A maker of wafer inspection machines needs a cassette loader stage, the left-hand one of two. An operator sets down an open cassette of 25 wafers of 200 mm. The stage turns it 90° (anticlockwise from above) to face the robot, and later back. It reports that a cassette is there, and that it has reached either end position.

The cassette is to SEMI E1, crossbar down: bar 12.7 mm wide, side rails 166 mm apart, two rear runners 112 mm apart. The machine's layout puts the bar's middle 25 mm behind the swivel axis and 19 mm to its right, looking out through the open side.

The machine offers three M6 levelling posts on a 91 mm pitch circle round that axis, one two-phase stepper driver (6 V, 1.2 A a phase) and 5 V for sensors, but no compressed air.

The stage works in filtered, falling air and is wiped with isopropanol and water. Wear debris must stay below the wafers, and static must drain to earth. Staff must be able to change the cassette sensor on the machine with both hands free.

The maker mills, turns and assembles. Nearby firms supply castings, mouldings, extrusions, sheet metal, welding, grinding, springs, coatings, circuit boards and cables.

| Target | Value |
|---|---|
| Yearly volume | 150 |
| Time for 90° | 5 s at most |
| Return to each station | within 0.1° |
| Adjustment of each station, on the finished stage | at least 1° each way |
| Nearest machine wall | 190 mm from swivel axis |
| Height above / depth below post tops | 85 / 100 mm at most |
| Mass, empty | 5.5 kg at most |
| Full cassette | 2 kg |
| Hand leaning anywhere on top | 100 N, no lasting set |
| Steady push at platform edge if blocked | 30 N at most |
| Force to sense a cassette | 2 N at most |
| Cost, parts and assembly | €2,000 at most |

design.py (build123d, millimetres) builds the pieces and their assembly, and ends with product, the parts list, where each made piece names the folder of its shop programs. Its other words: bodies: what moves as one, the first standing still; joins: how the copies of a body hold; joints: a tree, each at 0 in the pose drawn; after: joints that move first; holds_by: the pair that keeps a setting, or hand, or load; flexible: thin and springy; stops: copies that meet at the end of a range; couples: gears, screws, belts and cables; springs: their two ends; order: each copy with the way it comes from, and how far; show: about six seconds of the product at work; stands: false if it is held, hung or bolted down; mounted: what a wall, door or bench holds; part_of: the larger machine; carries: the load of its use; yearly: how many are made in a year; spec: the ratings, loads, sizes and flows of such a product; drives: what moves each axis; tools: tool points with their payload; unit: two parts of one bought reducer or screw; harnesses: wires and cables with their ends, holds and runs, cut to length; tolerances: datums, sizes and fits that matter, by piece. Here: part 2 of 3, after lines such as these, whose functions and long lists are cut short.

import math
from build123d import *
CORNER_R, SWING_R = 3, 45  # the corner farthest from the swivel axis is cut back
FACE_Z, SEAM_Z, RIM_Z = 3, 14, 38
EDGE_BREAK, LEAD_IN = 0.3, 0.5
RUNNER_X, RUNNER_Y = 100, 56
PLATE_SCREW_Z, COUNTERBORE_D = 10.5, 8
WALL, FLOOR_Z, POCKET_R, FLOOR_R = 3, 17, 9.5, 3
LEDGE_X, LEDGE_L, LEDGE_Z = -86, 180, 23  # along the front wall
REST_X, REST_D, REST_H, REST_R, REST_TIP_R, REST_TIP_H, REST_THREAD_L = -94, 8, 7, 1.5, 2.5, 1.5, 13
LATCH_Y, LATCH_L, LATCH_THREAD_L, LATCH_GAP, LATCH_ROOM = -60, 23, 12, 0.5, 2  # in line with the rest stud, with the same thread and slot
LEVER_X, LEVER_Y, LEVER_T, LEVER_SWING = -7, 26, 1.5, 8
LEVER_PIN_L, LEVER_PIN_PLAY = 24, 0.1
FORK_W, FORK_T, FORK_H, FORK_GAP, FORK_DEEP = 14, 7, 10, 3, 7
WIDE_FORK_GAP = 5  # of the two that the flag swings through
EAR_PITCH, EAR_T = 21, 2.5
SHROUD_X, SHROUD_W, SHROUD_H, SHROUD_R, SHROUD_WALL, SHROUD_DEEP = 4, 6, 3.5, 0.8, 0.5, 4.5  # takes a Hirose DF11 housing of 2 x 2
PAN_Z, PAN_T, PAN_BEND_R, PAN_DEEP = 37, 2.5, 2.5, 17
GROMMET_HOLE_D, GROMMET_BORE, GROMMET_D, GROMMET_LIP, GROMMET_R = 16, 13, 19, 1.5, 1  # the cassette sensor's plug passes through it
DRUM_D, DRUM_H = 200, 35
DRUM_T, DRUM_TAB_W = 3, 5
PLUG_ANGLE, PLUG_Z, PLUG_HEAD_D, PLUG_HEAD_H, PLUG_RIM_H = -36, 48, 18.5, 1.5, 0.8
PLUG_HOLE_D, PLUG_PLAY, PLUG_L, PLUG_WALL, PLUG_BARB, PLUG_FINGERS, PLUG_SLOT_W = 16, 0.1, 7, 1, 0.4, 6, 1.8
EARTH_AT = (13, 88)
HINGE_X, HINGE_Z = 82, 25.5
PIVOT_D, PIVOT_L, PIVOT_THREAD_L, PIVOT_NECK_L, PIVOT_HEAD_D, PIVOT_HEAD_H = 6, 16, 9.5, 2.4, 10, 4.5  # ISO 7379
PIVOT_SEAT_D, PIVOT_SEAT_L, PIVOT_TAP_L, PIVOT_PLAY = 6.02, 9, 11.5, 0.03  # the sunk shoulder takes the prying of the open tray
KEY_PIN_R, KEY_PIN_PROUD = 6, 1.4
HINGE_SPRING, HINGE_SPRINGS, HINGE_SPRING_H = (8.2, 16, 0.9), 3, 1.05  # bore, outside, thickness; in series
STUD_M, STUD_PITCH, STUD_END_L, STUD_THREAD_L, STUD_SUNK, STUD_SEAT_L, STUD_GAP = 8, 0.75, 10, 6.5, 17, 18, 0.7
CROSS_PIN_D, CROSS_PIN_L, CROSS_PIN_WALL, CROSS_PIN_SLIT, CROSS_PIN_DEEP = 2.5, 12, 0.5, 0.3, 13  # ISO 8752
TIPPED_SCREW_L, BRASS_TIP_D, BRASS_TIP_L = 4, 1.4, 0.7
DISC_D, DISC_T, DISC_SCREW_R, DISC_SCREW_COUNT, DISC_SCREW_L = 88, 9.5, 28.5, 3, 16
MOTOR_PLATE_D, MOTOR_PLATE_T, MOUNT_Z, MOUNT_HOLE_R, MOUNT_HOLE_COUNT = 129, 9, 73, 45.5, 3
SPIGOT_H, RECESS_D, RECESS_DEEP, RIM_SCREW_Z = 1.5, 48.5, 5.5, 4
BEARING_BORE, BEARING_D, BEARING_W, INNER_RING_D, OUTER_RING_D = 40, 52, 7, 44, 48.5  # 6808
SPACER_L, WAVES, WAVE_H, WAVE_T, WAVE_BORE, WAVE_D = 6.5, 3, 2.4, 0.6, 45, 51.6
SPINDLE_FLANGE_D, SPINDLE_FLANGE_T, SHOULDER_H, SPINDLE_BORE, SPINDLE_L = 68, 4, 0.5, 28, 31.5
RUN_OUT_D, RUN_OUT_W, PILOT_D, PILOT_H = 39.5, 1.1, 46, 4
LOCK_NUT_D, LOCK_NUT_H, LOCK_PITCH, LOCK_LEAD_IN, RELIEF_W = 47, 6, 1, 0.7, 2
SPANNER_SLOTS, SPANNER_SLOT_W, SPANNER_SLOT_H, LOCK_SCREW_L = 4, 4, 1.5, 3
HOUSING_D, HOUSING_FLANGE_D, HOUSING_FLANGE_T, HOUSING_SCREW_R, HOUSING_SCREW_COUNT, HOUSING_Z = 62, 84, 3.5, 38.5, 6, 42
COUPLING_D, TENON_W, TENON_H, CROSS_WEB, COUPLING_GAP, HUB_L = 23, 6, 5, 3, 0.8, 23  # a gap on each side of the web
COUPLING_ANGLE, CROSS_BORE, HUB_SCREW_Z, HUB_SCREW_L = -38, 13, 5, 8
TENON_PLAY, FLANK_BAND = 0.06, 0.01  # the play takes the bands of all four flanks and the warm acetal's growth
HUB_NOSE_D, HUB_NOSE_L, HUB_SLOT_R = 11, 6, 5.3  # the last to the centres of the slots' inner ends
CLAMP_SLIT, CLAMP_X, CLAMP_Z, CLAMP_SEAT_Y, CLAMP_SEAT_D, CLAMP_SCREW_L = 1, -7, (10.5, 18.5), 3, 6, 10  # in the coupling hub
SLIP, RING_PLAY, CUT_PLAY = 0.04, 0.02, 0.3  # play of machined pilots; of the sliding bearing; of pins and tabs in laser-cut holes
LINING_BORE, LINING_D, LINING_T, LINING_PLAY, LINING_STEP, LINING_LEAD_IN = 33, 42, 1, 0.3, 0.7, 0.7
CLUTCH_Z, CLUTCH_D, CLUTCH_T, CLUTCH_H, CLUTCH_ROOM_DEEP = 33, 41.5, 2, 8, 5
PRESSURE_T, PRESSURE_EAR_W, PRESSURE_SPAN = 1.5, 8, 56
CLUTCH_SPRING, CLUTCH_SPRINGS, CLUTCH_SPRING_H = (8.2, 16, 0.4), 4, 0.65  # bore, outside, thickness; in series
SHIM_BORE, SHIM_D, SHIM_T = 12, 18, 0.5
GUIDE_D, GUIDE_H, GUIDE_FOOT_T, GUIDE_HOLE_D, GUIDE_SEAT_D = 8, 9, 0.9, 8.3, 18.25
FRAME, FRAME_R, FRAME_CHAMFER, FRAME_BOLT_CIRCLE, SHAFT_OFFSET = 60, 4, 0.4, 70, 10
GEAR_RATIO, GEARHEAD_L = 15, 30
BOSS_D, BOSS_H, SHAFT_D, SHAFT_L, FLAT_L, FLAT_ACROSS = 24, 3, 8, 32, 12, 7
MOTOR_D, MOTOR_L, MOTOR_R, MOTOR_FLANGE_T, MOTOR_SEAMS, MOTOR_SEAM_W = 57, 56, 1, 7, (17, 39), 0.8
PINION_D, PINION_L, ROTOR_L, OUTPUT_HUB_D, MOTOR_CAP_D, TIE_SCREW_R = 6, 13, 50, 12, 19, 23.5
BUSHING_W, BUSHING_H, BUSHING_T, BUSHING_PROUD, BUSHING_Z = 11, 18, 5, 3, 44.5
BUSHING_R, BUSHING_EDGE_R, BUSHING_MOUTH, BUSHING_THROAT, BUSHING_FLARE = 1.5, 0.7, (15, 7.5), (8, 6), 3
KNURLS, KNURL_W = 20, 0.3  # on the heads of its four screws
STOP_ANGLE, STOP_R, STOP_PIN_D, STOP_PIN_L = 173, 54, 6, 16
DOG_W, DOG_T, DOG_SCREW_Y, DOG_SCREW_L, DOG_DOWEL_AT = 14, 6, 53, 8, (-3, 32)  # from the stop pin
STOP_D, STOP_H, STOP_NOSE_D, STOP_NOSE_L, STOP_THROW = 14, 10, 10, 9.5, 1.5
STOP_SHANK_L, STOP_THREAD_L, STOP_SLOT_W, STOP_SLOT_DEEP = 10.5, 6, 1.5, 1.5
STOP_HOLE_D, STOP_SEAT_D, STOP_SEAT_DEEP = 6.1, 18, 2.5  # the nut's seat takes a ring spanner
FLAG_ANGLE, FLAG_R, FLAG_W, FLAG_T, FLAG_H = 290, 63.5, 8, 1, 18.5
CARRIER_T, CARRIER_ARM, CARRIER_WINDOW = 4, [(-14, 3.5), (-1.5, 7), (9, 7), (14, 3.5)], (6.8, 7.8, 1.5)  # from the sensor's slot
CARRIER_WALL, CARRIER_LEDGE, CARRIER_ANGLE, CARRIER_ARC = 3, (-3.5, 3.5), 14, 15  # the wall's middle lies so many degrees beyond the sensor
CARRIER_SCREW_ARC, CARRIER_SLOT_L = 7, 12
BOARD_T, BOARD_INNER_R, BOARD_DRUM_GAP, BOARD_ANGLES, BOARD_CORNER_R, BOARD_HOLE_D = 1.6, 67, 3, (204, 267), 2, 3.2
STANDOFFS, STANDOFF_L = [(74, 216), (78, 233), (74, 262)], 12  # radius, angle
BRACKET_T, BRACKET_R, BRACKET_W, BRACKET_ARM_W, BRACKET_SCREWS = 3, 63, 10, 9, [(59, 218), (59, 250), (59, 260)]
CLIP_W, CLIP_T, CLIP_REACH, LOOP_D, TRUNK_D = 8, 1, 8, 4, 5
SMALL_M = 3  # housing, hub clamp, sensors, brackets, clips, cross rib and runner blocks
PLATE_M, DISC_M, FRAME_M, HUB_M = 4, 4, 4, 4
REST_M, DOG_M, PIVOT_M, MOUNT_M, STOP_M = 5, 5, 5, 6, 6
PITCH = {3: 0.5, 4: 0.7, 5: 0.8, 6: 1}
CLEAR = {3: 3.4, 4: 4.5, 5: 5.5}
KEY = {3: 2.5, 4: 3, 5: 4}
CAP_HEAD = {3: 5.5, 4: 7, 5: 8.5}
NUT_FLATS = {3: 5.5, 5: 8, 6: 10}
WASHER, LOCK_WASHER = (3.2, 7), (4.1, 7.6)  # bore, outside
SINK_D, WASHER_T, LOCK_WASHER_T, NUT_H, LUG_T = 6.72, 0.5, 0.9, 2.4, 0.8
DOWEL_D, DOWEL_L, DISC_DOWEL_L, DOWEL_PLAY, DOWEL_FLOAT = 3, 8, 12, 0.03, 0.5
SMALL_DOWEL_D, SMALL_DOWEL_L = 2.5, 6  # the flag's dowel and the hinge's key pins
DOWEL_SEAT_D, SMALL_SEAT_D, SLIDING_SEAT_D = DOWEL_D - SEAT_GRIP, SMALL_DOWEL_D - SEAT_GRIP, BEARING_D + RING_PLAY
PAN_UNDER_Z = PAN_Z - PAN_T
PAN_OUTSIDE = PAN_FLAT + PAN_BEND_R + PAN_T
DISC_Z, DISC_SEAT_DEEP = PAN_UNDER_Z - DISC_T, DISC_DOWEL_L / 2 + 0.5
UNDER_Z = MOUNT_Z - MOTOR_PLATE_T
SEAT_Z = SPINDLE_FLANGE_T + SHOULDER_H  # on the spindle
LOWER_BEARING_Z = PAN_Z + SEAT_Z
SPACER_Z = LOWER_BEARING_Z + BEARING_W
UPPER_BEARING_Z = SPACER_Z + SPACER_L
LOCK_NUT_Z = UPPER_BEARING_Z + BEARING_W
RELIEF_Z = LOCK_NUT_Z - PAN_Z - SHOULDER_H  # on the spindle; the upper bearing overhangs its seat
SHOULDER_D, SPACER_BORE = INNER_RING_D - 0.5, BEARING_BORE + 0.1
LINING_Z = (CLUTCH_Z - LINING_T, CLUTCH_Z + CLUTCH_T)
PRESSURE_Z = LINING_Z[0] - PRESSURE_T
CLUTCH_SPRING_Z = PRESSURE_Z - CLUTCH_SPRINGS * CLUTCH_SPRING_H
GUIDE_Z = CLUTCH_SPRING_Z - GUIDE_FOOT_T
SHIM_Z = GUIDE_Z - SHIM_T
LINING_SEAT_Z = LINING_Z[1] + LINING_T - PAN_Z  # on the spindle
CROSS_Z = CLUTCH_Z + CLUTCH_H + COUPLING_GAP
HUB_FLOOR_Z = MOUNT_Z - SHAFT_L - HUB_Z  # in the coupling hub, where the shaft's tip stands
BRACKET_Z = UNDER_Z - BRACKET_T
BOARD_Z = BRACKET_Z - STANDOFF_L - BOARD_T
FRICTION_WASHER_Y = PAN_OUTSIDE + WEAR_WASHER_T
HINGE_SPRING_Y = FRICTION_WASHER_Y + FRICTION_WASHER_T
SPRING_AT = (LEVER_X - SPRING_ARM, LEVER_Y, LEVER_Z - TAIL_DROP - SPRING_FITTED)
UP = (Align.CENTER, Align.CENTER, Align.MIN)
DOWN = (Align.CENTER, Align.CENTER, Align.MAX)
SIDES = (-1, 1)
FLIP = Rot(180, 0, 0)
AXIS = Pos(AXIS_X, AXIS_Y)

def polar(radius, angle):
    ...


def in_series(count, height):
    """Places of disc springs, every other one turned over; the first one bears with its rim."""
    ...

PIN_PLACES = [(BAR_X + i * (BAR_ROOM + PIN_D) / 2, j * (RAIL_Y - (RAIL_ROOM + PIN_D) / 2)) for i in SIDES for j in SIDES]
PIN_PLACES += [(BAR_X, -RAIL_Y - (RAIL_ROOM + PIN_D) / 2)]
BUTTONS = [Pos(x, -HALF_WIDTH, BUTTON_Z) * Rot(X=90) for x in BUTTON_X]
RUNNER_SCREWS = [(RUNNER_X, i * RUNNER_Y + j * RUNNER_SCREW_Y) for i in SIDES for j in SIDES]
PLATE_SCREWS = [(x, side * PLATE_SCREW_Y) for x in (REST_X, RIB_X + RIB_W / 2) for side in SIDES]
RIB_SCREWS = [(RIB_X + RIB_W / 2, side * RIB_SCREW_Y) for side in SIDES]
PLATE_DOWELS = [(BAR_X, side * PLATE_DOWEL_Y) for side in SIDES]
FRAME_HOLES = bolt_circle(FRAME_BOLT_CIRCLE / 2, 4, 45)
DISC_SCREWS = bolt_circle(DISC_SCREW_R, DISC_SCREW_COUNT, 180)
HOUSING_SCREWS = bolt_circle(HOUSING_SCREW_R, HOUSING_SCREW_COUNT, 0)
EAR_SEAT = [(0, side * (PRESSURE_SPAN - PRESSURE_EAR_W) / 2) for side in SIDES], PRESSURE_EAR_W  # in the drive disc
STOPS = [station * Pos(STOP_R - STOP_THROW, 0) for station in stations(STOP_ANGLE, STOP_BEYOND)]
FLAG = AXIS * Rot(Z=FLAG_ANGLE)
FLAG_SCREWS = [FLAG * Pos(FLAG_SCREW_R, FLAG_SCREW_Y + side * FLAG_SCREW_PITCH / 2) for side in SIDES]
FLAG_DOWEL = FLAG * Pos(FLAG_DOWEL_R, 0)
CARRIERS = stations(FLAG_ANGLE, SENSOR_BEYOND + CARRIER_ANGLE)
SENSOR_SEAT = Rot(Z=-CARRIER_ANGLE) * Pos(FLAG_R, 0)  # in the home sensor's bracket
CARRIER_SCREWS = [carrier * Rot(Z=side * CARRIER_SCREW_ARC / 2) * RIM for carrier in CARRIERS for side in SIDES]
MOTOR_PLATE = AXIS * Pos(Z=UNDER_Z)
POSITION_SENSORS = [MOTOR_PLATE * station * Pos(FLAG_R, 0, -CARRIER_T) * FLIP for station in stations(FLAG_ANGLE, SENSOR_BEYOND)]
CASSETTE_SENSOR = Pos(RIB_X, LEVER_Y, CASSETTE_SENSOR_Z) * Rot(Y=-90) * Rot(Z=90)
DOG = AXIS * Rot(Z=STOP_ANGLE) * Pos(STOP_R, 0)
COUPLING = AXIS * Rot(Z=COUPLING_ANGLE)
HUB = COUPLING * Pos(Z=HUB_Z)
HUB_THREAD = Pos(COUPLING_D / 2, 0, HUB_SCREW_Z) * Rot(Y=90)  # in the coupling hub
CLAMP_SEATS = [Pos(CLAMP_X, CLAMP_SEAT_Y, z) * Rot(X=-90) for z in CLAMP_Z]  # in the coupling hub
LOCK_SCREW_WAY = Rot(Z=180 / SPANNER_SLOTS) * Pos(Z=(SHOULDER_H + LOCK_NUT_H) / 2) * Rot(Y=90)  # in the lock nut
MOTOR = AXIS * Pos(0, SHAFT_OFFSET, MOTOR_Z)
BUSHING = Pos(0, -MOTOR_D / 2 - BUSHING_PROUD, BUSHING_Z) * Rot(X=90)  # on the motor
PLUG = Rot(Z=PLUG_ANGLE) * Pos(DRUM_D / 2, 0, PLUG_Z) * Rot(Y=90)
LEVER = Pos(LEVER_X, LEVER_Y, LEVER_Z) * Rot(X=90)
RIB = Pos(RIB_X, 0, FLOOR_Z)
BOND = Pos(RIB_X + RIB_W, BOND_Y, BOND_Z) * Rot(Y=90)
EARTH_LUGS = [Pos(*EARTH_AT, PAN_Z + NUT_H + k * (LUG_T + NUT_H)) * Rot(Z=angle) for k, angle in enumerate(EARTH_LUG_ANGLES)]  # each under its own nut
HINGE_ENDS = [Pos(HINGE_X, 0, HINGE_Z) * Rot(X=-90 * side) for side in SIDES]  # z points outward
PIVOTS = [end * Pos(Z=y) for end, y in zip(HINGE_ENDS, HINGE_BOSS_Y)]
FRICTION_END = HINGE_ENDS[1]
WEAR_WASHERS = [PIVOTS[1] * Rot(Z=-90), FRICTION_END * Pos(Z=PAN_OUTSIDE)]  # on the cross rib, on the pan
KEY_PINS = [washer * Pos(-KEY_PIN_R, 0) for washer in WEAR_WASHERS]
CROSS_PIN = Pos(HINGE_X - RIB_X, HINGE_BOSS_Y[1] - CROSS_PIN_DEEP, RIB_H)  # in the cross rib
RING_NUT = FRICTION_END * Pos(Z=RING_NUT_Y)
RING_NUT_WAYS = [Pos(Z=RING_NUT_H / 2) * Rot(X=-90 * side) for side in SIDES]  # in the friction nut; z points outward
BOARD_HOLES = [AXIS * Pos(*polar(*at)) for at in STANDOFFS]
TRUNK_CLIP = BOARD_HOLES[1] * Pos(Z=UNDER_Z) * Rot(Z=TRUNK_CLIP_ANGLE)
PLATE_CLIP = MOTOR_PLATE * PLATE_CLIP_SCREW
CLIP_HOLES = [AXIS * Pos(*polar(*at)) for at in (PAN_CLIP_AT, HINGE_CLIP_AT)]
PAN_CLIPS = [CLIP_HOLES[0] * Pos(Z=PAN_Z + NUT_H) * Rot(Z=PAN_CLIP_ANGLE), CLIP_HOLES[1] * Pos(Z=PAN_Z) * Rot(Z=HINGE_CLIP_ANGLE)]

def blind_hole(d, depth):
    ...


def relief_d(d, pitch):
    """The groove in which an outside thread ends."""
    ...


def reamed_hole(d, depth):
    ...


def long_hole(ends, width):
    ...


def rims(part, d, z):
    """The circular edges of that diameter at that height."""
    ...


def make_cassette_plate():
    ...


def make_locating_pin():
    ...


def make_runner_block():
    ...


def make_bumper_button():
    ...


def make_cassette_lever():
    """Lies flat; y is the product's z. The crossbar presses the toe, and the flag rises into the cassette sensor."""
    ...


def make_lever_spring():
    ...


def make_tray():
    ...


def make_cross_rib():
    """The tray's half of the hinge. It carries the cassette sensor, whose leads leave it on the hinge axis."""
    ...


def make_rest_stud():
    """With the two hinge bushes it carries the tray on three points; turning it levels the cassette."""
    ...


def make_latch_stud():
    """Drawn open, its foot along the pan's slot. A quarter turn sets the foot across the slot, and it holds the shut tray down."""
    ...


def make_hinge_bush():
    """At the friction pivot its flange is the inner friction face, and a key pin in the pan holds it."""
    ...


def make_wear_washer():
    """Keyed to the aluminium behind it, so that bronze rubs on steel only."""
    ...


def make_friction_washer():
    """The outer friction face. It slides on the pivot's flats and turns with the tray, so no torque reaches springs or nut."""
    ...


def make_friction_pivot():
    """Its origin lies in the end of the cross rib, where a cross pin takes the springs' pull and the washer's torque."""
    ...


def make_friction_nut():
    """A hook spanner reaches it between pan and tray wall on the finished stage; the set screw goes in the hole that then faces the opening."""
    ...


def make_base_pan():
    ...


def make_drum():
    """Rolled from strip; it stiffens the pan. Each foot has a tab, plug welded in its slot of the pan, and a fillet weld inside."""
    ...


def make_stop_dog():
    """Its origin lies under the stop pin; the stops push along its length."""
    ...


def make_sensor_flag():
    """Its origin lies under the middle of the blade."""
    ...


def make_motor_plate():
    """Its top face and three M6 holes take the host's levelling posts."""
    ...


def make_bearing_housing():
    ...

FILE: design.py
def make_spindle():
    """Its pilot centres the pan and the drive disc, and holds one lining of the clutch."""
    with BuildPart() as spindle:
        Cylinder((PILOT_D - SLIP) / 2, PILOT_H, align=DOWN)
        with Locations((0, 0, LINING_SEAT_Z)):
            blind_hole(LINING_D + LINING_PLAY, PILOT_H)
        Cylinder(SPINDLE_FLANGE_D / 2, SPINDLE_FLANGE_T, align=UP)
        Cylinder(SHOULDER_D / 2, SEAT_Z, align=UP)
        Cylinder(BEARING_BORE / 2, SPINDLE_L, align=UP)
        with Locations((0, 0, RELIEF_Z)):
            add(ring(relief_d(BEARING_BORE, LOCK_PITCH), BEARING_BORE, RELIEF_W), mode=Mode.SUBTRACT)
        with Locations((0, 0, SEAT_Z)):  # run-out for the grinding wheel
            add(ring(RUN_OUT_D, BEARING_BORE, RUN_OUT_W), mode=Mode.SUBTRACT)
        Hole(SPINDLE_BORE / 2)
        chamfer(rims(spindle, BEARING_BORE, SPINDLE_L), LOCK_LEAD_IN)
        chamfer(rims(spindle, LINING_D + LINING_PLAY, -PILOT_H), LINING_LEAD_IN)
        chamfer(rims(spindle, PILOT_D - SLIP, -PILOT_H) + rims(spindle, SPINDLE_BORE, SPINDLE_L) + rims(spindle, SPINDLE_FLANGE_D, 0)
                + rims(spindle, SPINDLE_FLANGE_D, SPINDLE_FLANGE_T), EDGE_BREAK)
        with Locations(*DISC_SCREWS):
            Hole(DISC_M / 2)
        with BuildSketch():
            with Locations((DISC_SCREW_R, 0)):
                SlotCenterToCenter(DOWEL_FLOAT, DOWEL_D + DOWEL_PLAY)
        extrude(amount=SPINDLE_FLANGE_T, mode=Mode.SUBTRACT)
    return spindle.part


def make_bearing_spacer():
    return ring(SPACER_BORE, SHOULDER_D, SPACER_L)


def make_spindle_lock_nut():
    with BuildPart() as nut:
        add(ring(BEARING_BORE, SHOULDER_D, LOCK_NUT_H))
        with Locations((0, 0, SHOULDER_H)):
            add(ring(BEARING_BORE, LOCK_NUT_D, LOCK_NUT_H - SHOULDER_H))
        chamfer(rims(nut, LOCK_NUT_D, SHOULDER_H) + rims(nut, LOCK_NUT_D, LOCK_NUT_H), EDGE_BREAK)
        with Locations((0, 0, LOCK_NUT_H)):  # slots for a face spanner
            with PolarLocations(LOCK_NUT_D / 2, SPANNER_SLOTS):
                Box(LOCK_NUT_D / 4, SPANNER_SLOT_W, SPANNER_SLOT_H, align=DOWN, mode=Mode.SUBTRACT)
        with Locations(LOCK_SCREW_WAY * Pos(Z=LOCK_NUT_D / 2)):  # a set screw keeps it from working loose
            blind_hole(SMALL_M, LOCK_NUT_D / 4)
    return nut.part


def make_drive_disc():
    """Clamps the pan to the spindle, and is the clutch's cover: screwed home, it and the shim in its seat give the springs their length."""
    with BuildPart() as disc:
        Cylinder(DISC_D / 2, DISC_T, align=UP)
        with Locations((0, 0, DISC_T)):
            blind_hole(PILOT_D, CLUTCH_ROOM_DEEP)
            blind_hole(GUIDE_SEAT_D, PAN_UNDER_Z - SHIM_Z)
        chamfer(rims(disc, DISC_D, 0) + rims(disc, DISC_D, DISC_T), EDGE_BREAK)
        with BuildSketch(Plane.XY.offset(DISC_T)):
            add(long_hole(*EAR_SEAT))
        extrude(amount=-CLUTCH_ROOM_DEEP, mode=Mode.SUBTRACT)
        with Locations(*DISC_SCREWS):
            Hole(CLEAR[DISC_M] / 2)
        with Locations((DISC_SCREW_R, 0, DISC_T)):
            reamed_hole(DOWEL_SEAT_D, DISC_SEAT_DEEP)
    return disc.part


def make_spring_guide():
    """Its post stands through the free springs, the pressure plate and the clutch plate, and keeps them centred while the disc is offered up."""
    with BuildPart() as guide:
        Cylinder(SHIM_D / 2, GUIDE_FOOT_T, align=UP)
        Cylinder(GUIDE_D / 2, GUIDE_H, align=UP)
        chamfer(rims(guide, GUIDE_D, GUIDE_H), LEAD_IN)
    return guide.part


def make_pressure_plate():
    """Its two ears turn it with the drive disc."""
    with BuildPart() as plate:
        with BuildSketch():
            Circle((PILOT_D - CUT_PLAY) / 2)
            add(long_hole(EAR_SEAT[0], PRESSURE_EAR_W - CUT_PLAY))
        extrude(amount=PRESSURE_T)
        Hole(GUIDE_HOLE_D / 2)
    return plate.part


def make_clutch_lining():
    return ring(LINING_BORE, LINING_D, LINING_T)


def make_clutch_plate():
    """Turns between the linings, which its steps centre; its slotted boss is the driven half of the Oldham coupling."""
    with BuildPart() as plate:
        Cylinder(CLUTCH_D / 2, CLUTCH_T, align=UP)
        with Locations((0, 0, CLUTCH_T / 2)):
            Cylinder((LINING_BORE - LINING_PLAY) / 2, CLUTCH_T + 2 * LINING_STEP)
        Cylinder(COUPLING_D / 2, CLUTCH_H, align=UP)
        with Locations((0, 0, CLUTCH_H)):
            CounterBoreHole(GUIDE_HOLE_D / 2, CROSS_BORE / 2, TENON_H)  # room for the hub's nose
            Box(COUPLING_D, TENON_W, TENON_H, align=DOWN, mode=Mode.SUBTRACT)
    return plate.part


def make_coupling_cross():
    """Its tenons are a running fit, lightly greased, so it floats and passes only torque; the run onto each stop takes up their play."""
    with BuildPart() as cross:
        Box(COUPLING_D, COUPLING_D, CROSS_WEB, align=UP)
        Box(COUPLING_D, TENON_W - TENON_PLAY, TENON_H, align=DOWN)
        Box(TENON_W - TENON_PLAY, COUPLING_D, CROSS_WEB + TENON_H, align=UP)
        levels = cross.edges().group_by(Axis.Z)
        chamfer(levels[0].filter_by(Axis.X) + levels[-1].filter_by(Axis.Y), LEAD_IN)
        Cylinder(COUPLING_D / 2, COUPLING_D, mode=Mode.INTERSECT)
        Hole(CROSS_BORE / 2)
    return cross.part


def make_coupling_hub():
    """Pushed on until the shaft's tip stands on the floor of its bore, and clamped; a set screw on the flat backs up the clamp."""
    with BuildPart() as hub:
        Cylinder(COUPLING_D / 2, HUB_L, align=UP)
        Cylinder(HUB_NOSE_D / 2, HUB_NOSE_L, align=DOWN)
        with Locations((0, 0, HUB_L)):
            blind_hole(SHAFT_D, HUB_L - HUB_FLOOR_Z)
        chamfer(hub.edges().group_by(Axis.Z)[-1] + rims(hub, HUB_NOSE_D, -HUB_NOSE_L), LEAD_IN)
        with BuildSketch(Plane.XY.offset(TENON_H)):
            add([long_hole([(0, side * HUB_SLOT_R), (0, side * COUPLING_D)], TENON_W) for side in SIDES])
        extrude(amount=-TENON_H - HUB_NOSE_L, mode=Mode.SUBTRACT)
        with Locations((TENON_W / 2, 0, HUB_L)):  # the slit runs on across the floor
            Box(COUPLING_D, CLAMP_SLIT, HUB_L + HUB_NOSE_L, align=(Align.MAX, Align.CENTER, Align.MAX), mode=Mode.SUBTRACT)
        with Locations(*CLAMP_SEATS):
            Cylinder(CLAMP_SEAT_D / 2, COUPLING_D, align=UP, mode=Mode.SUBTRACT)
            blind_hole(CLEAR[SMALL_M], CLAMP_SEAT_Y)
            Hole(SMALL_M / 2)
        with Locations(HUB_THREAD):
            blind_hole(HUB_M, COUPLING_D / 2)
    return hub.part


def make_stop_eccentric():
    """Hangs from z = 0. Turned by its slot and locked by its nut, both on the motor's side of the plate, it sets a station by 1.5 degrees each way."""
    with BuildPart() as stop:
        Cylinder(STOP_D / 2, STOP_H, align=DOWN)
        with Locations((STOP_THROW, 0, -STOP_H)):
            Cylinder(STOP_NOSE_D / 2, STOP_NOSE_L, align=DOWN)
        Cylinder(STOP_M / 2, STOP_SHANK_L, align=UP)
        chamfer(rims(stop, STOP_M, STOP_SHANK_L), LEAD_IN)
        with Locations((0, 0, STOP_SHANK_L)):
            Box(STOP_D, STOP_SLOT_W, STOP_SLOT_DEEP, align=DOWN, mode=Mode.SUBTRACT)
    return stop.part


def rim_band(inner, outer, start):
    """In a sensor bracket: a strip so far outside the motor plate's rim, from that angle to the wall's far end."""
    with BuildSketch() as strip:
        with BuildLine(mode=Mode.PRIVATE):
            middle = CenterArc((0, 0), (MOTOR_PLATE_D + inner + outer) / 2, start, CARRIER_ARC / 2 - start)
        SlotArc(middle, outer - inner)
    return strip.sketch


def make_home_sensor_bracket():
    """Its origin lies on the swivel axis. It slides round the motor plate's rim, where a key reaches its screws on the finished stage."""
    with BuildPart() as bracket:
        with BuildSketch() as plan:
            with Locations(SENSOR_SEAT):
                Polygon(*[(x, -y) for x, y in CARRIER_ARM], *CARRIER_ARM[::-1], align=None)
            fillet(plan.vertices(), CORNER_R)
            add(rim_band(*CARRIER_LEDGE, -CARRIER_ANGLE))
            fillet(plan.vertices().sort_by_distance(polar(MOTOR_PLATE_D / 2, -CARRIER_ARC / 2))[:2], CORNER_R)
            with Locations(SENSOR_SEAT * Pos(SHROUD_X, 0)):
                RectangleRounded(*CARRIER_WINDOW, mode=Mode.SUBTRACT)
        extrude(amount=CARRIER_T)
        extrude(rim_band(0, CARRIER_WALL, -CARRIER_ARC / 2), amount=CARRIER_T + MOTOR_PLATE_T)
        with BuildSketch(Plane.YZ):  # the long hole sets the switching angle
            with Locations((0, CARRIER_T + RIM_SCREW_Z)):
                SlotCenterToCenter(CARRIER_SLOT_L, CLEAR[SMALL_M])
        extrude(amount=MOTOR_PLATE_D, mode=Mode.SUBTRACT)
        with Locations(*[SENSOR_SEAT * Pos(side * EAR_PITCH / 2, 0) for side in SIDES]):
            Hole(SMALL_M / 2)
    return bracket.part


def make_transfer_sensor_bracket():
    with BuildPart() as bracket:
        add(make_home_sensor_bracket())
        mirror(about=Plane.XZ, mode=Mode.REPLACE)
    return bracket.part


# ---------------------------------------------------------------- electrics

def board_outline():
    with BuildSketch() as outline:
        with Locations(AXIS):
            Polygon((0, 0), *[polar(DRUM_D, angle) for angle in BOARD_ANGLES], align=None)
            Circle(BOARD_INNER_R, mode=Mode.SUBTRACT)
        Circle(DRUM_D / 2 - DRUM_T - BOARD_DRUM_GAP, mode=Mode.INTERSECT)
        fillet(outline.vertices(), BOARD_CORNER_R)
    return outline.sketch


def make_interface_board():
    """A crescent between the motor plate and the drum; its origin lies in the middle of the drum."""
    with BuildPart() as board:
        extrude(board_outline(), amount=BOARD_T)
        with Locations(*BOARD_HOLES):
            Hole(BOARD_HOLE_D / 2)
    return board.part


def make_board_bracket():
    """Its origin lies on the swivel axis."""
    first, last = STANDOFFS[0][1], STANDOFFS[-1][1]
    with BuildPart() as bracket:
        with BuildSketch():
            with BuildLine(mode=Mode.PRIVATE):
                band = CenterArc((0, 0), BRACKET_R, first, last - first)
            SlotArc(band, BRACKET_W)
            for radius, angle in STANDOFFS + BRACKET_SCREWS:
                with Locations(Rot(Z=angle) * Pos((radius + BRACKET_R) / 2, 0)):
                    SlotCenterToCenter(abs(radius - BRACKET_R), BRACKET_ARM_W)
        extrude(amount=BRACKET_T)
        with Locations(*[polar(*at) for at in STANDOFFS + BRACKET_SCREWS]):
            Hole(CLEAR[SMALL_M] / 2)
    return bracket.part


# ---------------------------------------------------------------- bought units

def motor_frame(length):
    with BuildPart() as frame:
        with BuildSketch():
            RectangleRounded(FRAME, FRAME, FRAME_R)
        extrude(amount=length)
        chamfer(frame.edges().filter_by(Plane.XY), FRAME_CHAMFER)
        with Locations(*FRAME_HOLES):
            Hole(CLEAR[FRAME_M] / 2)
    return frame.part


def make_gearhead_case():
    with BuildPart() as case:
        add(motor_frame(GEARHEAD_L))
        with Locations((0, -SHAFT_OFFSET)):
            Cylinder((BOSS_D - SLIP) / 2, BOSS_H, align=DOWN)
            Hole((SHAFT_D + SLIP) / 2)
        with Locations((0, 0, GEARHEAD_L)):
            blind_hole(PINION_D + 1, PINION_L + 1)
            with Locations((0, -SHAFT_OFFSET)):
                blind_hole(OUTPUT_HUB_D + 2, PINION_L + 0.05)
    return case.part


def make_gearhead_shaft():
    with BuildPart() as shaft:
        with Locations((0, 0, GEARHEAD_L - PINION_L)):
            Cylinder(OUTPUT_HUB_D / 2, PINION_L - 0.05, align=UP)
            Cylinder((SHAFT_D - 0.01) / 2, GEARHEAD_L - PINION_L + SHAFT_L, align=DOWN)
        chamfer(shaft.edges().sort_by(Axis.Z)[0], LEAD_IN)
        with Locations((FLAT_ACROSS, 0, -SHAFT_L)):
            Box(SHAFT_D, SHAFT_D, FLAT_L, align=UP, mode=Mode.SUBTRACT)
    return shaft.part


def make_motor_case():
    with BuildPart() as case:
        add(motor_frame(MOTOR_FLANGE_T))
        with BuildSketch(Plane.XZ) as side:
            Rectangle(MOTOR_D / 2, MOTOR_L, align=Align.MIN)
            fillet(side.vertices().sort_by_distance((MOTOR_D / 2, MOTOR_L, 0))[0], MOTOR_R)
            with Locations(*[(MOTOR_D / 2, z) for z in MOTOR_SEAMS]):  # the end caps meet the stator
                Rectangle(MOTOR_SEAM_W, MOTOR_SEAM_W, rotation=45, mode=Mode.SUBTRACT)
        revolve(axis=Axis.Z)
        with Locations((0, 0, MOTOR_L)):  # rear bearing seat and the heads of four tie screws
            blind_hole(MOTOR_CAP_D, 1)
            with PolarLocations(TIE_SCREW_R, len(FRAME_HOLES), start_angle=45):
                blind_hole(CAP_HEAD[SMALL_M] + 1, 2.5)
                with Locations((0, 0, -0.5)):
                    Cylinder(CAP_HEAD[SMALL_M] / 2, 2, align=DOWN)
                    socket(KEY[SMALL_M], 1.3)
        with Locations(FLIP):
            blind_hole(PINION_D + SLIP, ROTOR_L + 0.05)
        with Locations(BUSHING):
            Box(BUSHING_W, BUSHING_H, BUSHING_T, align=DOWN, mode=Mode.SUBTRACT)
    return case.part


def make_motor_shaft():
    with BuildPart() as shaft:
        Cylinder(PINION_D / 2, ROTOR_L, align=UP)
        Cylinder(PINION_D / 2 + 0.3, PINION_L, align=DOWN)
    return shaft.part


def make_lead_bushing():
    with BuildPart() as bushing:
        with BuildSketch():
            RectangleRounded(BUSHING_W, BUSHING_H, BUSHING_R)
            SlotOverall(*BUSHING_THROAT, rotation=90, mode=Mode.SUBTRACT)
        extrude(amount=-BUSHING_T)
        fillet(bushing.faces().sort_by(Axis.Z)[-1].outer_wire().edges(), BUSHING_EDGE_R)
        for size, z in ((BUSHING_MOUTH, 0), (BUSHING_THROAT, -BUSHING_FLARE)):
            with BuildSketch(Plane.XY.offset(z)):
                SlotOverall(*size, rotation=90)
        loft(mode=Mode.SUBTRACT)
    return bushing.part


def make_bearing_inner_ring():
    return ring(BEARING_BORE, INNER_RING_D, BEARING_W)


def make_bearing_outer_ring():
    with BuildPart() as outer:
        add(ring(OUTER_RING_D, BEARING_D, BEARING_W))
        chamfer(rims(outer, BEARING_D, 0) + rims(outer, BEARING_D, BEARING_W), EDGE_BREAK)
        with Locations((0, 0, EDGE_BREAK)):  # shields and balls
            add(ring(INNER_RING_D + SLIP, OUTER_RING_D, BEARING_W - 2 * EDGE_BREAK))
    return outer.part


def wave_washer(bore, outside, thickness, height):
    """Drawn at its fitted height."""
    rise = (height - thickness) / 2
    waves = [Edge.make_spline([(*polar(d / 2, angle), rise * (1 + math.cos(math.radians(WAVES * angle)))) for angle in range(0, 360, 10)], periodic=True)
             for d in (bore, outside)]
    with BuildPart() as washer:
        extrude(Face.make_surface_from_curves(*waves), amount=thickness, dir=(0, 0, 1))
    return washer.part


def disc_spring(bore, outside, thickness, height):
    """Drawn at its fitted height, standing on its rim."""
    with BuildPart() as spring:
        with BuildSketch(Plane.XZ):
            Polygon((outside / 2, 0), (outside / 2, thickness), (bore / 2, height), (bore / 2, height - thickness), align=None)
        revolve(axis=Axis.Z)
    return spring.part


def make_hole_plug():
    r, head_r, behind = (PLUG_HOLE_D - PLUG_PLAY) / 2, PLUG_HEAD_D / 2, -DRUM_T - PLUG_BARB
    with BuildPart() as plug:
        with BuildSketch(Plane.XZ):
            with BuildLine():
                Polyline((0, PLUG_HEAD_H), (0, 0), (r - PLUG_WALL, 0), (r - PLUG_WALL, -PLUG_L), (r - PLUG_BARB, -PLUG_L), (r + PLUG_BARB, behind),
                         (r, behind), (r, 0), (head_r, 0), (head_r, PLUG_RIM_H))
                TangentArc((0, PLUG_HEAD_H), (head_r, PLUG_RIM_H), tangent=(1, 0))
            make_face()
        revolve(axis=Axis.Z)
        fillet(rims(plug, PLUG_HEAD_D, PLUG_RIM_H), PLUG_RIM_H / 2)
        with PolarLocations(r, PLUG_FINGERS):  # slots between the fingers
            Box(4 * PLUG_WALL, PLUG_SLOT_W, PLUG_L, align=DOWN, mode=Mode.SUBTRACT)
    return plug.part


def make_grommet():
    """Its origin lies in the top face of the sheet."""
    with BuildPart() as grommet:
        with Locations((0, 0, -PAN_T - GROMMET_LIP)):
            add(ring(GROMMET_BORE, GROMMET_D, PAN_T + 2 * GROMMET_LIP))
        fillet(grommet.edges().filter_by(GeomType.CIRCLE), GROMMET_R)
        with Locations((0, 0, -PAN_T)):
            add(ring(GROMMET_HOLE_D, GROMMET_D, PAN_T), mode=Mode.SUBTRACT)
    return grommet.part

def make_p_clip(d):
    """Its origin lies under the screw hole; the cable runs along y."""
    with BuildPart() as clip:
        with BuildSketch(Plane.XZ):
            with Locations((-CLIP_W / 2, 0)):
                Rectangle(CLIP_W / 2 + CLIP_REACH, 2 * CLIP_T, align=Align.MIN)
            with Locations((CLIP_REACH, d / 2 + CLIP_T)):
                Circle(d / 2 + CLIP_T)
                Circle(d / 2, mode=Mode.SUBTRACT)
        extrude(amount=CLIP_W / 2, both=True)
        fillet(clip.edges().filter_by(Axis.Z).group_by(Axis.X)[0], CORNER_R)
        Hole(CLEAR[SMALL_M] / 2)
    return clip.part


def make_slot_sensor(gap):
    with BuildPart() as sensor:
        with BuildSketch():
            SlotCenterToCenter(EAR_PITCH, FORK_T)
        extrude(amount=EAR_T)
        Box(FORK_W, FORK_T, FORK_H, align=UP)
        with Locations((0, 0, FORK_H)):
            Box(gap, FORK_T, FORK_DEEP, align=DOWN, mode=Mode.SUBTRACT)
        with BuildSketch():  # its socket
            with Locations((SHROUD_X, 0)):
                RectangleRounded(SHROUD_W, FORK_T, SHROUD_R)
        extrude(amount=-SHROUD_H)
        with Locations((SHROUD_X, 0, -SHROUD_H)):
            Box(SHROUD_W - 2 * SHROUD_WALL, FORK_T - 2 * SHROUD_WALL, SHROUD_DEEP, align=UP, mode=Mode.SUBTRACT)
        with Locations(*[(side * EAR_PITCH / 2, 0) for side in SIDES]):
            Hole(CLEAR[SMALL_M] / 2)
    return sensor.part


# ---------------------------------------------------------------- standard parts

def ring(bore, outside, height):
    with BuildPart() as part:
        Cylinder(outside / 2, height, align=UP)
        Hole(bore / 2)
    return part.part


def dowel(d, length):
    with BuildPart() as pin:
        Cylinder(d / 2, length, align=UP)
        chamfer(pin.edges().filter_by(GeomType.CIRCLE), d / 10)
    return pin.part


def spring_pin():
    with BuildPart() as pin:
        Cylinder(CROSS_PIN_D / 2, CROSS_PIN_L, align=DOWN)
        chamfer(pin.edges().filter_by(GeomType.CIRCLE), CROSS_PIN_WALL / 2)
        Hole(CROSS_PIN_D / 2 - CROSS_PIN_WALL)
        Box(CROSS_PIN_SLIT, CROSS_PIN_D, CROSS_PIN_L, align=(Align.CENTER, Align.MAX, Align.MAX), mode=Mode.SUBTRACT)
    return pin.part


def socket(key, depth):
    with BuildSketch() as hexagon:
        RegularPolygon(key / 2, 6, major_radius=False)
    add(Solid.extrude(hexagon.face(), (0, 0, -depth)), mode=Mode.SUBTRACT)


def cap_screw(d, length, low=False, knurled=False):
    head = 0.7 * d if low else d
    with BuildPart() as screw:
        Cylinder(CAP_HEAD[d] / 2, head, align=UP)
        Cylinder(d / 2, length, align=DOWN)
        chamfer(rims(screw, CAP_HEAD[d], head), 0.09 * d)
        chamfer(rims(screw, d, -length), 0.12 * d)
        with Locations((0, 0, head)):
            socket(KEY[d - 1 if low else d], 0.55 * head)
            if knurled:
                with PolarLocations(CAP_HEAD[d] / 2, KNURLS):
                    Box(KNURL_W, KNURL_W, 0.8 * head, rotation=(0, 0, 45), align=DOWN, mode=Mode.SUBTRACT)
    return screw.part


def shoulder_screw(length):
    """Its origin lies in the end of the shoulder."""
    with BuildPart() as screw:
        Cylinder(PIVOT_D / 2, length, align=UP)
        Cylinder(PIVOT_M / 2, PIVOT_THREAD_L, align=DOWN)
        with Locations((0, 0, -PIVOT_NECK_L)):
            add(ring(relief_d(PIVOT_M, PITCH[PIVOT_M]), PIVOT_M, PIVOT_NECK_L), mode=Mode.SUBTRACT)
        with Locations((0, 0, length + PIVOT_HEAD_H)):
            Cylinder(PIVOT_HEAD_D / 2, PIVOT_HEAD_H, align=DOWN)
            socket(PIVOT_D / 2, PIVOT_HEAD_H / 2)
        chamfer(rims(screw, PIVOT_HEAD_D, length + PIVOT_HEAD_H) + rims(screw, PIVOT_M, -PIVOT_THREAD_L), EDGE_BREAK)
    return screw.part


def button_screw(d, length):
    with BuildPart() as screw:
        with BuildSketch(Plane.XZ):
            with BuildLine():
                Polyline((0.39 * d, 0.55 * d), (0, 0.55 * d), (0, 0), (0.95 * d, 0), (0.95 * d, 0.08 * d))
                ThreePointArc((0.95 * d, 0.08 * d), (0.74 * d, 0.37 * d), (0.39 * d, 0.55 * d))
            make_face()
        revolve(axis=Axis.Z)
        Cylinder(d / 2, length, align=DOWN)
        chamfer(rims(screw, d, -length), 0.12 * d)
        with Locations((0, 0, 0.55 * d)):
            socket(KEY[d] - 0.5, 0.35 * d)
    return screw.part


def sunk_screw(length):
    with BuildPart() as screw:
        Cone(SMALL_M / 2, SINK_D / 2, (SINK_D - SMALL_M) / 2, align=DOWN)
        Cylinder(SMALL_M / 2, length, align=DOWN)
        chamfer(rims(screw, SMALL_M, -length), EDGE_BREAK)
        socket(2, 1.3)
    return screw.part


def set_screw(d, length):
    with BuildPart() as screw:
        Cylinder(d / 2, length, align=DOWN)
        chamfer(rims(screw, d, -length), 0.12 * d)
        socket(d / 2, 0.39 * length)
    return screw.part


def tipped_set_screw():
    """Its origin lies in the end of its brass tip."""
    with BuildPart() as screw:
        with Locations((0, 0, TIPPED_SCREW_L)):
            add(set_screw(SMALL_M, TIPPED_SCREW_L - BRASS_TIP_L))
        Cylinder(BRASS_TIP_D / 2, BRASS_TIP_L, align=UP)
    return screw.part


def hex_nut(d, height):
    with BuildPart() as nut:
        Cylinder(0.58 * NUT_FLATS[d], height, align=UP)
        chamfer(nut.edges().filter_by(GeomType.CIRCLE), 0.06 * NUT_FLATS[d])
        with BuildSketch():
            RegularPolygon(NUT_FLATS[d] / 2, 6, major_radius=False)
        extrude(amount=height, mode=Mode.INTERSECT)
        Hole(d / 2)
    return nut.part


def make_standoff():
    with BuildPart() as standoff:
        Cylinder(0.59 * NUT_FLATS[SMALL_M], STANDOFF_L, align=UP)
        chamfer(standoff.edges().filter_by(GeomType.CIRCLE), 0.08 * NUT_FLATS[SMALL_M])
        with BuildSketch():
            RegularPolygon(NUT_FLATS[SMALL_M] / 2, 6, major_radius=False, rotation=30)
        extrude(amount=STANDOFF_L, mode=Mode.INTERSECT)
        Hole(SMALL_M / 2)
    return standoff.part


def lock_washer(bore, outside):
    with BuildPart() as washer:
        add(ring(bore, outside, LOCK_WASHER_T))
        with Locations(Pos(outside / 2, 0, LOCK_WASHER_T / 2) * Rot(X=30)):
            Box(outside / 2, LOCK_WASHER_T / 3, outside / 2, mode=Mode.SUBTRACT)
    return washer.part


if __name__ == "__main__":
    locating_pin, runner_block, button = make_locating_pin(), make_runner_block(), make_bumper_button()
    hinge_bush, hinge_spring, disc_screw = make_hinge_bush(), disc_spring(*HINGE_SPRING, HINGE_SPRING_H), cap_screw(DISC_M, DISC_SCREW_L, low=True)
    lining, clutch_spring, clamp_screw = make_clutch_lining(), disc_spring(*CLUTCH_SPRING, CLUTCH_SPRING_H), cap_screw(SMALL_M, CLAMP_SCREW_L)
    inner_ring, outer_ring = make_bearing_inner_ring(), make_bearing_outer_ring()
    stop_eccentric, stop_nut, position_sensor = make_stop_eccentric(), hex_nut(STOP_M, STOP_M / 2), make_slot_sensor(WIDE_FORK_GAP)
    m3x6, m3x8 = cap_screw(SMALL_M, 6), cap_screw(SMALL_M, 8)
    m4x12, m4x20, m4x45 = cap_screw(PLATE_M, 12), cap_screw(PLATE_M, 20), cap_screw(FRAME_M, 45, knurled=True)
    m3x6_button, m3x8_button, m3x10_button, m3x12_button = [button_screw(SMALL_M, length) for length in (6, 8, 10, 12)]
    m3x8_sunk, m3x12_sunk = sunk_screw(8), sunk_screw(12)
    m3_nut, m3_washer, m4_lock_washer = hex_nut(SMALL_M, NUT_H), ring(*WASHER, WASHER_T), lock_washer(*LOCK_WASHER)
    lock_screw, wear_washer, small_dowel = set_screw(SMALL_M, LOCK_SCREW_L), make_wear_washer(), dowel(SMALL_DOWEL_D, SMALL_DOWEL_L)
    short_dowel, standoff, loop_clip = dowel(DOWEL_D, DOWEL_L), make_standoff(), make_p_clip(LOOP_D)
    ears = [Pos(side * EAR_PITCH / 2, 0, EAR_T) for side in SIDES]
    on_clip, on_clip_washer = Pos(Z=2 * CLIP_T), Pos(Z=2 * CLIP_T + WASHER_T)

    assembly = Compound(children=[
        MOTOR_PLATE * make_motor_plate(),  # Motor plate-1
        MOTOR * Pos(Z=-GEARHEAD_L) * make_gearhead_case(),  # Gearhead case-1
        COUPLING * Pos(Z=MOUNT_Z) * make_gearhead_shaft(),  # Gearhead shaft-1
        MOTOR * make_motor_case(),  # Stepper motor case-1
        MOTOR * make_motor_shaft(),  # Stepper motor shaft-1
        MOTOR * BUSHING * make_lead_bushing(),  # Lead bushing-1
        *[MOTOR * Pos(x, y, MOTOR_FLANGE_T) * m4_lock_washer for x, y in FRAME_HOLES],  # Motor lock washer
        *[MOTOR * Pos(x, y, MOTOR_FLANGE_T + LOCK_WASHER_T) * m4x45 for x, y in FRAME_HOLES],  # Motor screw
        HUB * make_coupling_hub(),  # Coupling hub-1
        *[HUB * seat * clamp_screw for seat in CLAMP_SEATS],  # Hub clamp screw
        HUB * Pos(FLAT_ACROSS - SHAFT_D / 2 + HUB_SCREW_L, 0, HUB_SCREW_Z) * Rot(Y=90) * set_screw(HUB_M, HUB_SCREW_L),  # Coupling set screw-1
        COUPLING * Pos(Z=CROSS_Z) * make_coupling_cross(),  # Coupling cross-1
        COUPLING * Pos(Z=CLUTCH_Z) * make_clutch_plate(),  # Clutch plate-1
        *[AXIS * Pos(Z=z) * lining for z in LINING_Z],  # Clutch lining
        AXIS * Pos(Z=PRESSURE_Z) * make_pressure_plate(),  # Pressure plate-1
        *[AXIS * Pos(Z=CLUTCH_SPRING_Z) * place * clutch_spring for place in in_series(CLUTCH_SPRINGS, CLUTCH_SPRING_H)],  # Clutch spring
        AXIS * Pos(Z=GUIDE_Z) * make_spring_guide(),  # Spring guide-1
        AXIS * Pos(Z=SHIM_Z) * ring(SHIM_BORE, SHIM_D, SHIM_T),  # Clutch shim-1
        AXIS * Pos(Z=HOUSING_Z) * make_bearing_housing(),  # Bearing housing-1
        *[AXIS * Pos(x, y, UNDER_Z - HOUSING_FLANGE_T) * FLIP * m3x8 for x, y in HOUSING_SCREWS],  # Housing screw
        AXIS * Pos(Z=PAN_Z) * make_spindle(),  # Spindle-1
        *[AXIS * Pos(Z=z) * inner_ring for z in (LOWER_BEARING_Z, UPPER_BEARING_Z)],  # Bearing inner ring
        *[AXIS * Pos(Z=z) * outer_ring for z in (LOWER_BEARING_Z, UPPER_BEARING_Z)],  # Bearing outer ring
        AXIS * Pos(Z=SPACER_Z) * make_bearing_spacer(),  # Bearing spacer-1
        AXIS * Pos(Z=UPPER_BEARING_Z - WAVE_H) * wave_washer(WAVE_BORE, WAVE_D, WAVE_T, WAVE_H),  # Wave washer-1
        AXIS * Pos(Z=LOCK_NUT_Z) * make_spindle_lock_nut(),  # Spindle lock nut-1
        AXIS * Pos(Z=LOCK_NUT_Z) * LOCK_SCREW_WAY * Pos(Z=BEARING_BORE / 2 + LOCK_SCREW_L) * lock_screw,  # Lock nut set screw-1
        AXIS * Pos(Z=DISC_Z) * make_drive_disc(),  # Drive disc-1
        AXIS * Pos(DISC_SCREW_R, 0, PAN_UNDER_Z - DISC_DOWEL_L / 2) * dowel(DOWEL_D, DISC_DOWEL_L),  # Disc dowel-1
        *[AXIS * Pos(x, y, DISC_Z) * FLIP * disc_screw for x, y in DISC_SCREWS],  # Disc screw

        *[MOTOR_PLATE * stop * stop_eccentric for stop in STOPS],  # Stop eccentric
        *[MOTOR_PLATE * stop * Pos(Z=MOTOR_PLATE_T - STOP_SEAT_DEEP) * stop_nut for stop in STOPS],  # Stop nut
        MOTOR_PLATE * CARRIERS[0] * Pos(Z=-CARRIER_T) * make_home_sensor_bracket(),  # Home sensor bracket-1
        MOTOR_PLATE * CARRIERS[1] * Pos(Z=-CARRIER_T) * make_transfer_sensor_bracket(),  # Transfer sensor bracket-1
        *[MOTOR_PLATE * place * Pos(Z=CARRIER_WALL) * m3_washer for place in CARRIER_SCREWS],  # Sensor bracket washer
        *[MOTOR_PLATE * place * Pos(Z=CARRIER_WALL + WASHER_T) * m3x8 for place in CARRIER_SCREWS],  # Sensor bracket screw
        POSITION_SENSORS[0] * position_sensor,  # Home sensor-1
        POSITION_SENSORS[1] * position_sensor,  # Transfer sensor-1
        CASSETTE_SENSOR * make_slot_sensor(FORK_GAP),  # Cassette sensor-1
        *[place * ear * m3x6 for place in POSITION_SENSORS for ear in ears],  # Position sensor screw
        *[CASSETTE_SENSOR * ear * m3x8 for ear in ears],  # Cassette sensor screw
        AXIS * Pos(Z=BRACKET_Z) * make_board_bracket(),  # Board bracket-1
        *[AXIS * Pos(*polar(*at), BRACKET_Z) * FLIP * m3x8 for at in BRACKET_SCREWS],  # Board bracket screw
        *[hole * Pos(Z=BRACKET_Z) * FLIP * standoff for hole in BOARD_HOLES],  # Standoff
        *[hole * Pos(Z=UNDER_Z) * m3x8_button for hole in BOARD_HOLES[::2]],  # Standoff screw
        Pos(Z=BOARD_Z) * make_interface_board(),  # Interface board-1
        *[hole * Pos(Z=BOARD_Z) * FLIP * m3x6_button for hole in BOARD_HOLES],  # Board screw
        TRUNK_CLIP * make_p_clip(TRUNK_D),  # Trunk clip-1
        TRUNK_CLIP * on_clip_washer * m3x10_button,  # Trunk clip screw-1

        Pos(Z=PAN_Z) * make_base_pan(),  # Base pan-1
        Pos(Z=PAN_Z) * make_drum(),  # Drum-1
        PLUG * make_hole_plug(),  # Hole plug-1
        DOG * Pos(Z=PAN_Z) * make_stop_dog(),  # Stop dog-1
        DOG * Pos(Z=PAN_Z) * dowel(STOP_PIN_D, STOP_PIN_L),  # Stop pin-1
        DOG * Pos(*DOG_DOWEL_AT, PAN_Z + DOG_T - DOWEL_L) * short_dowel,  # Dog dowel-1
        DOG * Pos(0, DOG_SCREW_Y, PAN_UNDER_Z) * FLIP * cap_screw(DOG_M, DOG_SCREW_L, low=True),  # Dog screw-1
        FLAG * Pos(FLAG_R, 0, PAN_Z) * make_sensor_flag(),  # Sensor flag-1
        FLAG_DOWEL * Pos(Z=PAN_UNDER_Z) * small_dowel,  # Flag dowel-1
        *[place * Pos(Z=PAN_UNDER_Z) * FLIP * m3x8_button for place in FLAG_SCREWS],  # Flag screw
        *[place * Pos(Z=PAN_Z + FLAG_T) * m3_nut for place in FLAG_SCREWS],  # Flag nut
        Pos(*EARTH_AT, PAN_UNDER_Z) * FLIP * m3x12_button,  # Earth stud-1
        *[place * m3_nut for place in (Pos(*EARTH_AT, PAN_Z), *[seat * Pos(Z=LUG_T) for seat in EARTH_LUGS])],  # Earth nut
        CLIP_HOLES[0] * Pos(Z=PAN_UNDER_Z) * FLIP * m3x12_button,  # Clip stud-1
        CLIP_HOLES[1] * Pos(Z=PAN_UNDER_Z) * FLIP * m3x8_button,  # Hinge clip screw-1
        *[place * m3_nut for place in (CLIP_HOLES[0] * Pos(Z=PAN_Z), *[clip * on_clip_washer for clip in PAN_CLIPS])],  # Clip nut
        *[place * loop_clip for place in (PLATE_CLIP, *PAN_CLIPS)],  # Loop clip
        *[place * on_clip * m3_washer for place in (TRUNK_CLIP, PLATE_CLIP, *PAN_CLIPS)],  # Clip washer
        PLATE_CLIP * on_clip_washer * m3x6_button,  # Loop clip screw-1
        Pos(HINGE_X, LEVER_Y, PAN_Z) * make_grommet(),  # Grommet-1

        *[end * Pos(Z=PAN_OUTSIDE - PAN_T) * FLIP * hinge_bush for end in HINGE_ENDS],  # Hinge bush
        PIVOTS[0] * Pos(Z=-PIVOT_SEAT_L) * shoulder_screw(PIVOT_L),  # Pivot screw-1
        PIVOTS[1] * make_friction_pivot(),  # Friction pivot-1
        RIB * CROSS_PIN * spring_pin(),  # Cross pin-1
        *[place * wear_washer for place in WEAR_WASHERS],  # Wear washer
        *[place * Pos(Z=KEY_PIN_PROUD - SMALL_DOWEL_L) * small_dowel for place in KEY_PINS],  # Key pin
        FRICTION_END * Pos(Z=FRICTION_WASHER_Y) * make_friction_washer(),  # Friction washer-1
        *[FRICTION_END * Pos(Z=HINGE_SPRING_Y) * place * hinge_spring for place in in_series(HINGE_SPRINGS, HINGE_SPRING_H)],  # Hinge spring
        RING_NUT * make_friction_nut(),  # Friction nut-1
        RING_NUT * RING_NUT_WAYS[0] * Pos(Z=STUD_M / 2) * tipped_set_screw(),  # Friction nut set screw-1
        RIB * make_cross_rib(),  # Cross rib-1
        BOND * Pos(Z=LUG_T) * m3x6_button,  # Bonding screw-1
        Pos(Z=SEAM_Z) * make_tray(),  # Tray-1
        *[Pos(x, y, SEAM_Z) * FLIP * m3x8_sunk for x, y in RIB_SCREWS],  # Rib screw
        Pos(REST_X, 0, PAN_UNDER_Z - REST_H) * make_rest_stud(),  # Rest stud-1
        Pos(REST_X, 0, LEDGE_Z) * hex_nut(REST_M, REST_M / 2),  # Rest nut-1
        Pos(REST_X, LATCH_Y, PAN_Z + LATCH_GAP) * Rot(Z=90) * make_latch_stud(),  # Latch stud-1

        Pos() * make_cassette_plate(),  # Cassette plate-1
        *[Pos(x, y, PLATE_SCREW_Z) * FLIP * m4x12 for x, y in PLATE_SCREWS[:2]],  # Front plate screw
        *[Pos(x, y, PLATE_SCREW_Z) * FLIP * m4x20 for x, y in PLATE_SCREWS[2:]],  # Rear plate screw
        *[Pos(x, y, FLOOR_Z - DOWEL_L) * short_dowel for x, y in PLATE_DOWELS],  # Plate dowel
        *[Pos(x, y) * locating_pin for x, y in PIN_PLACES],  # Locating pin
        *[Pos(RUNNER_X, side * RUNNER_Y) * runner_block for side in SIDES],  # Runner block
        *[Pos(x, y) * FLIP * m3x12_sunk for x, y in RUNNER_SCREWS],  # Runner screw
        *[place * button for place in BUTTONS],  # Bumper button
        LEVER * Pos(Z=-LEVER_T / 2) * make_cassette_lever(),  # Cassette lever-1
        LEVER * Pos(Z=-LEVER_PIN_L / 2) * dowel(DOWEL_D, LEVER_PIN_L),  # Lever pin-1
        Pos(*SPRING_AT) * make_lever_spring(),  # Lever spring-1
    ])


def copies(name, last, first=1):
    return [f"{name}-{k}" for k in range(first, last + 1)]


def put(names, way, travel):
    return {"put": [names] if isinstance(names, str) else names, "from": list(way), "travel": travel}


def first(*names):
    return {"put": list(names)}


def point(place, x=0, y=0, z=0):
    return list((place * Pos(x, y, z)).position)


def way(place, x=0, y=0, z=0):
    return list((place * Pos(x, y, z)).position - place.position)


def made(folder, material, finish, **more):
    return {"folder": folder, "material": material, "finish": finish, **more}


def thread(male, d, pitch, z0, z1, place=Pos()):
    return {"male": male, "d": d, "pitch": pitch, "from": point(place, z=z0), "to": point(place, z=z1)}


def band(d, z, size, **more):
    return {"at": [0, d / 2, z], "size": size, "ra": 0.8, **more}


def flank_bands(width, place):
    """Both sides of a slot or tenon that runs along the place's x."""
    return [{"at": point(place, COUPLING_D / 3, side * width / 2), "place": FLANK_BAND} for side in SIDES]


def level(radius, z):
    """A face square to the swivel axis that sets the clutch springs' length or the coupling's end gap."""
    return {"at": [*polar(radius, 30), z], "place": 0.05}


def held(*features):
    return {"general": "ISO 2768-mK", "features": list(features)}


def clip_hold(copy, place, d):
    return {"by": copy, "at": point(place, CLIP_REACH, 0, d / 2 + CLIP_T), "along": way(place, y=1)}


def lug(copy, place):
    return {"on": copy, "by": "ring M3", "at": point(place), "out": way(place, x=1), "row": way(place, z=1)}


def loose(at, along):
    return {"at": list(at), "along": list(along)}
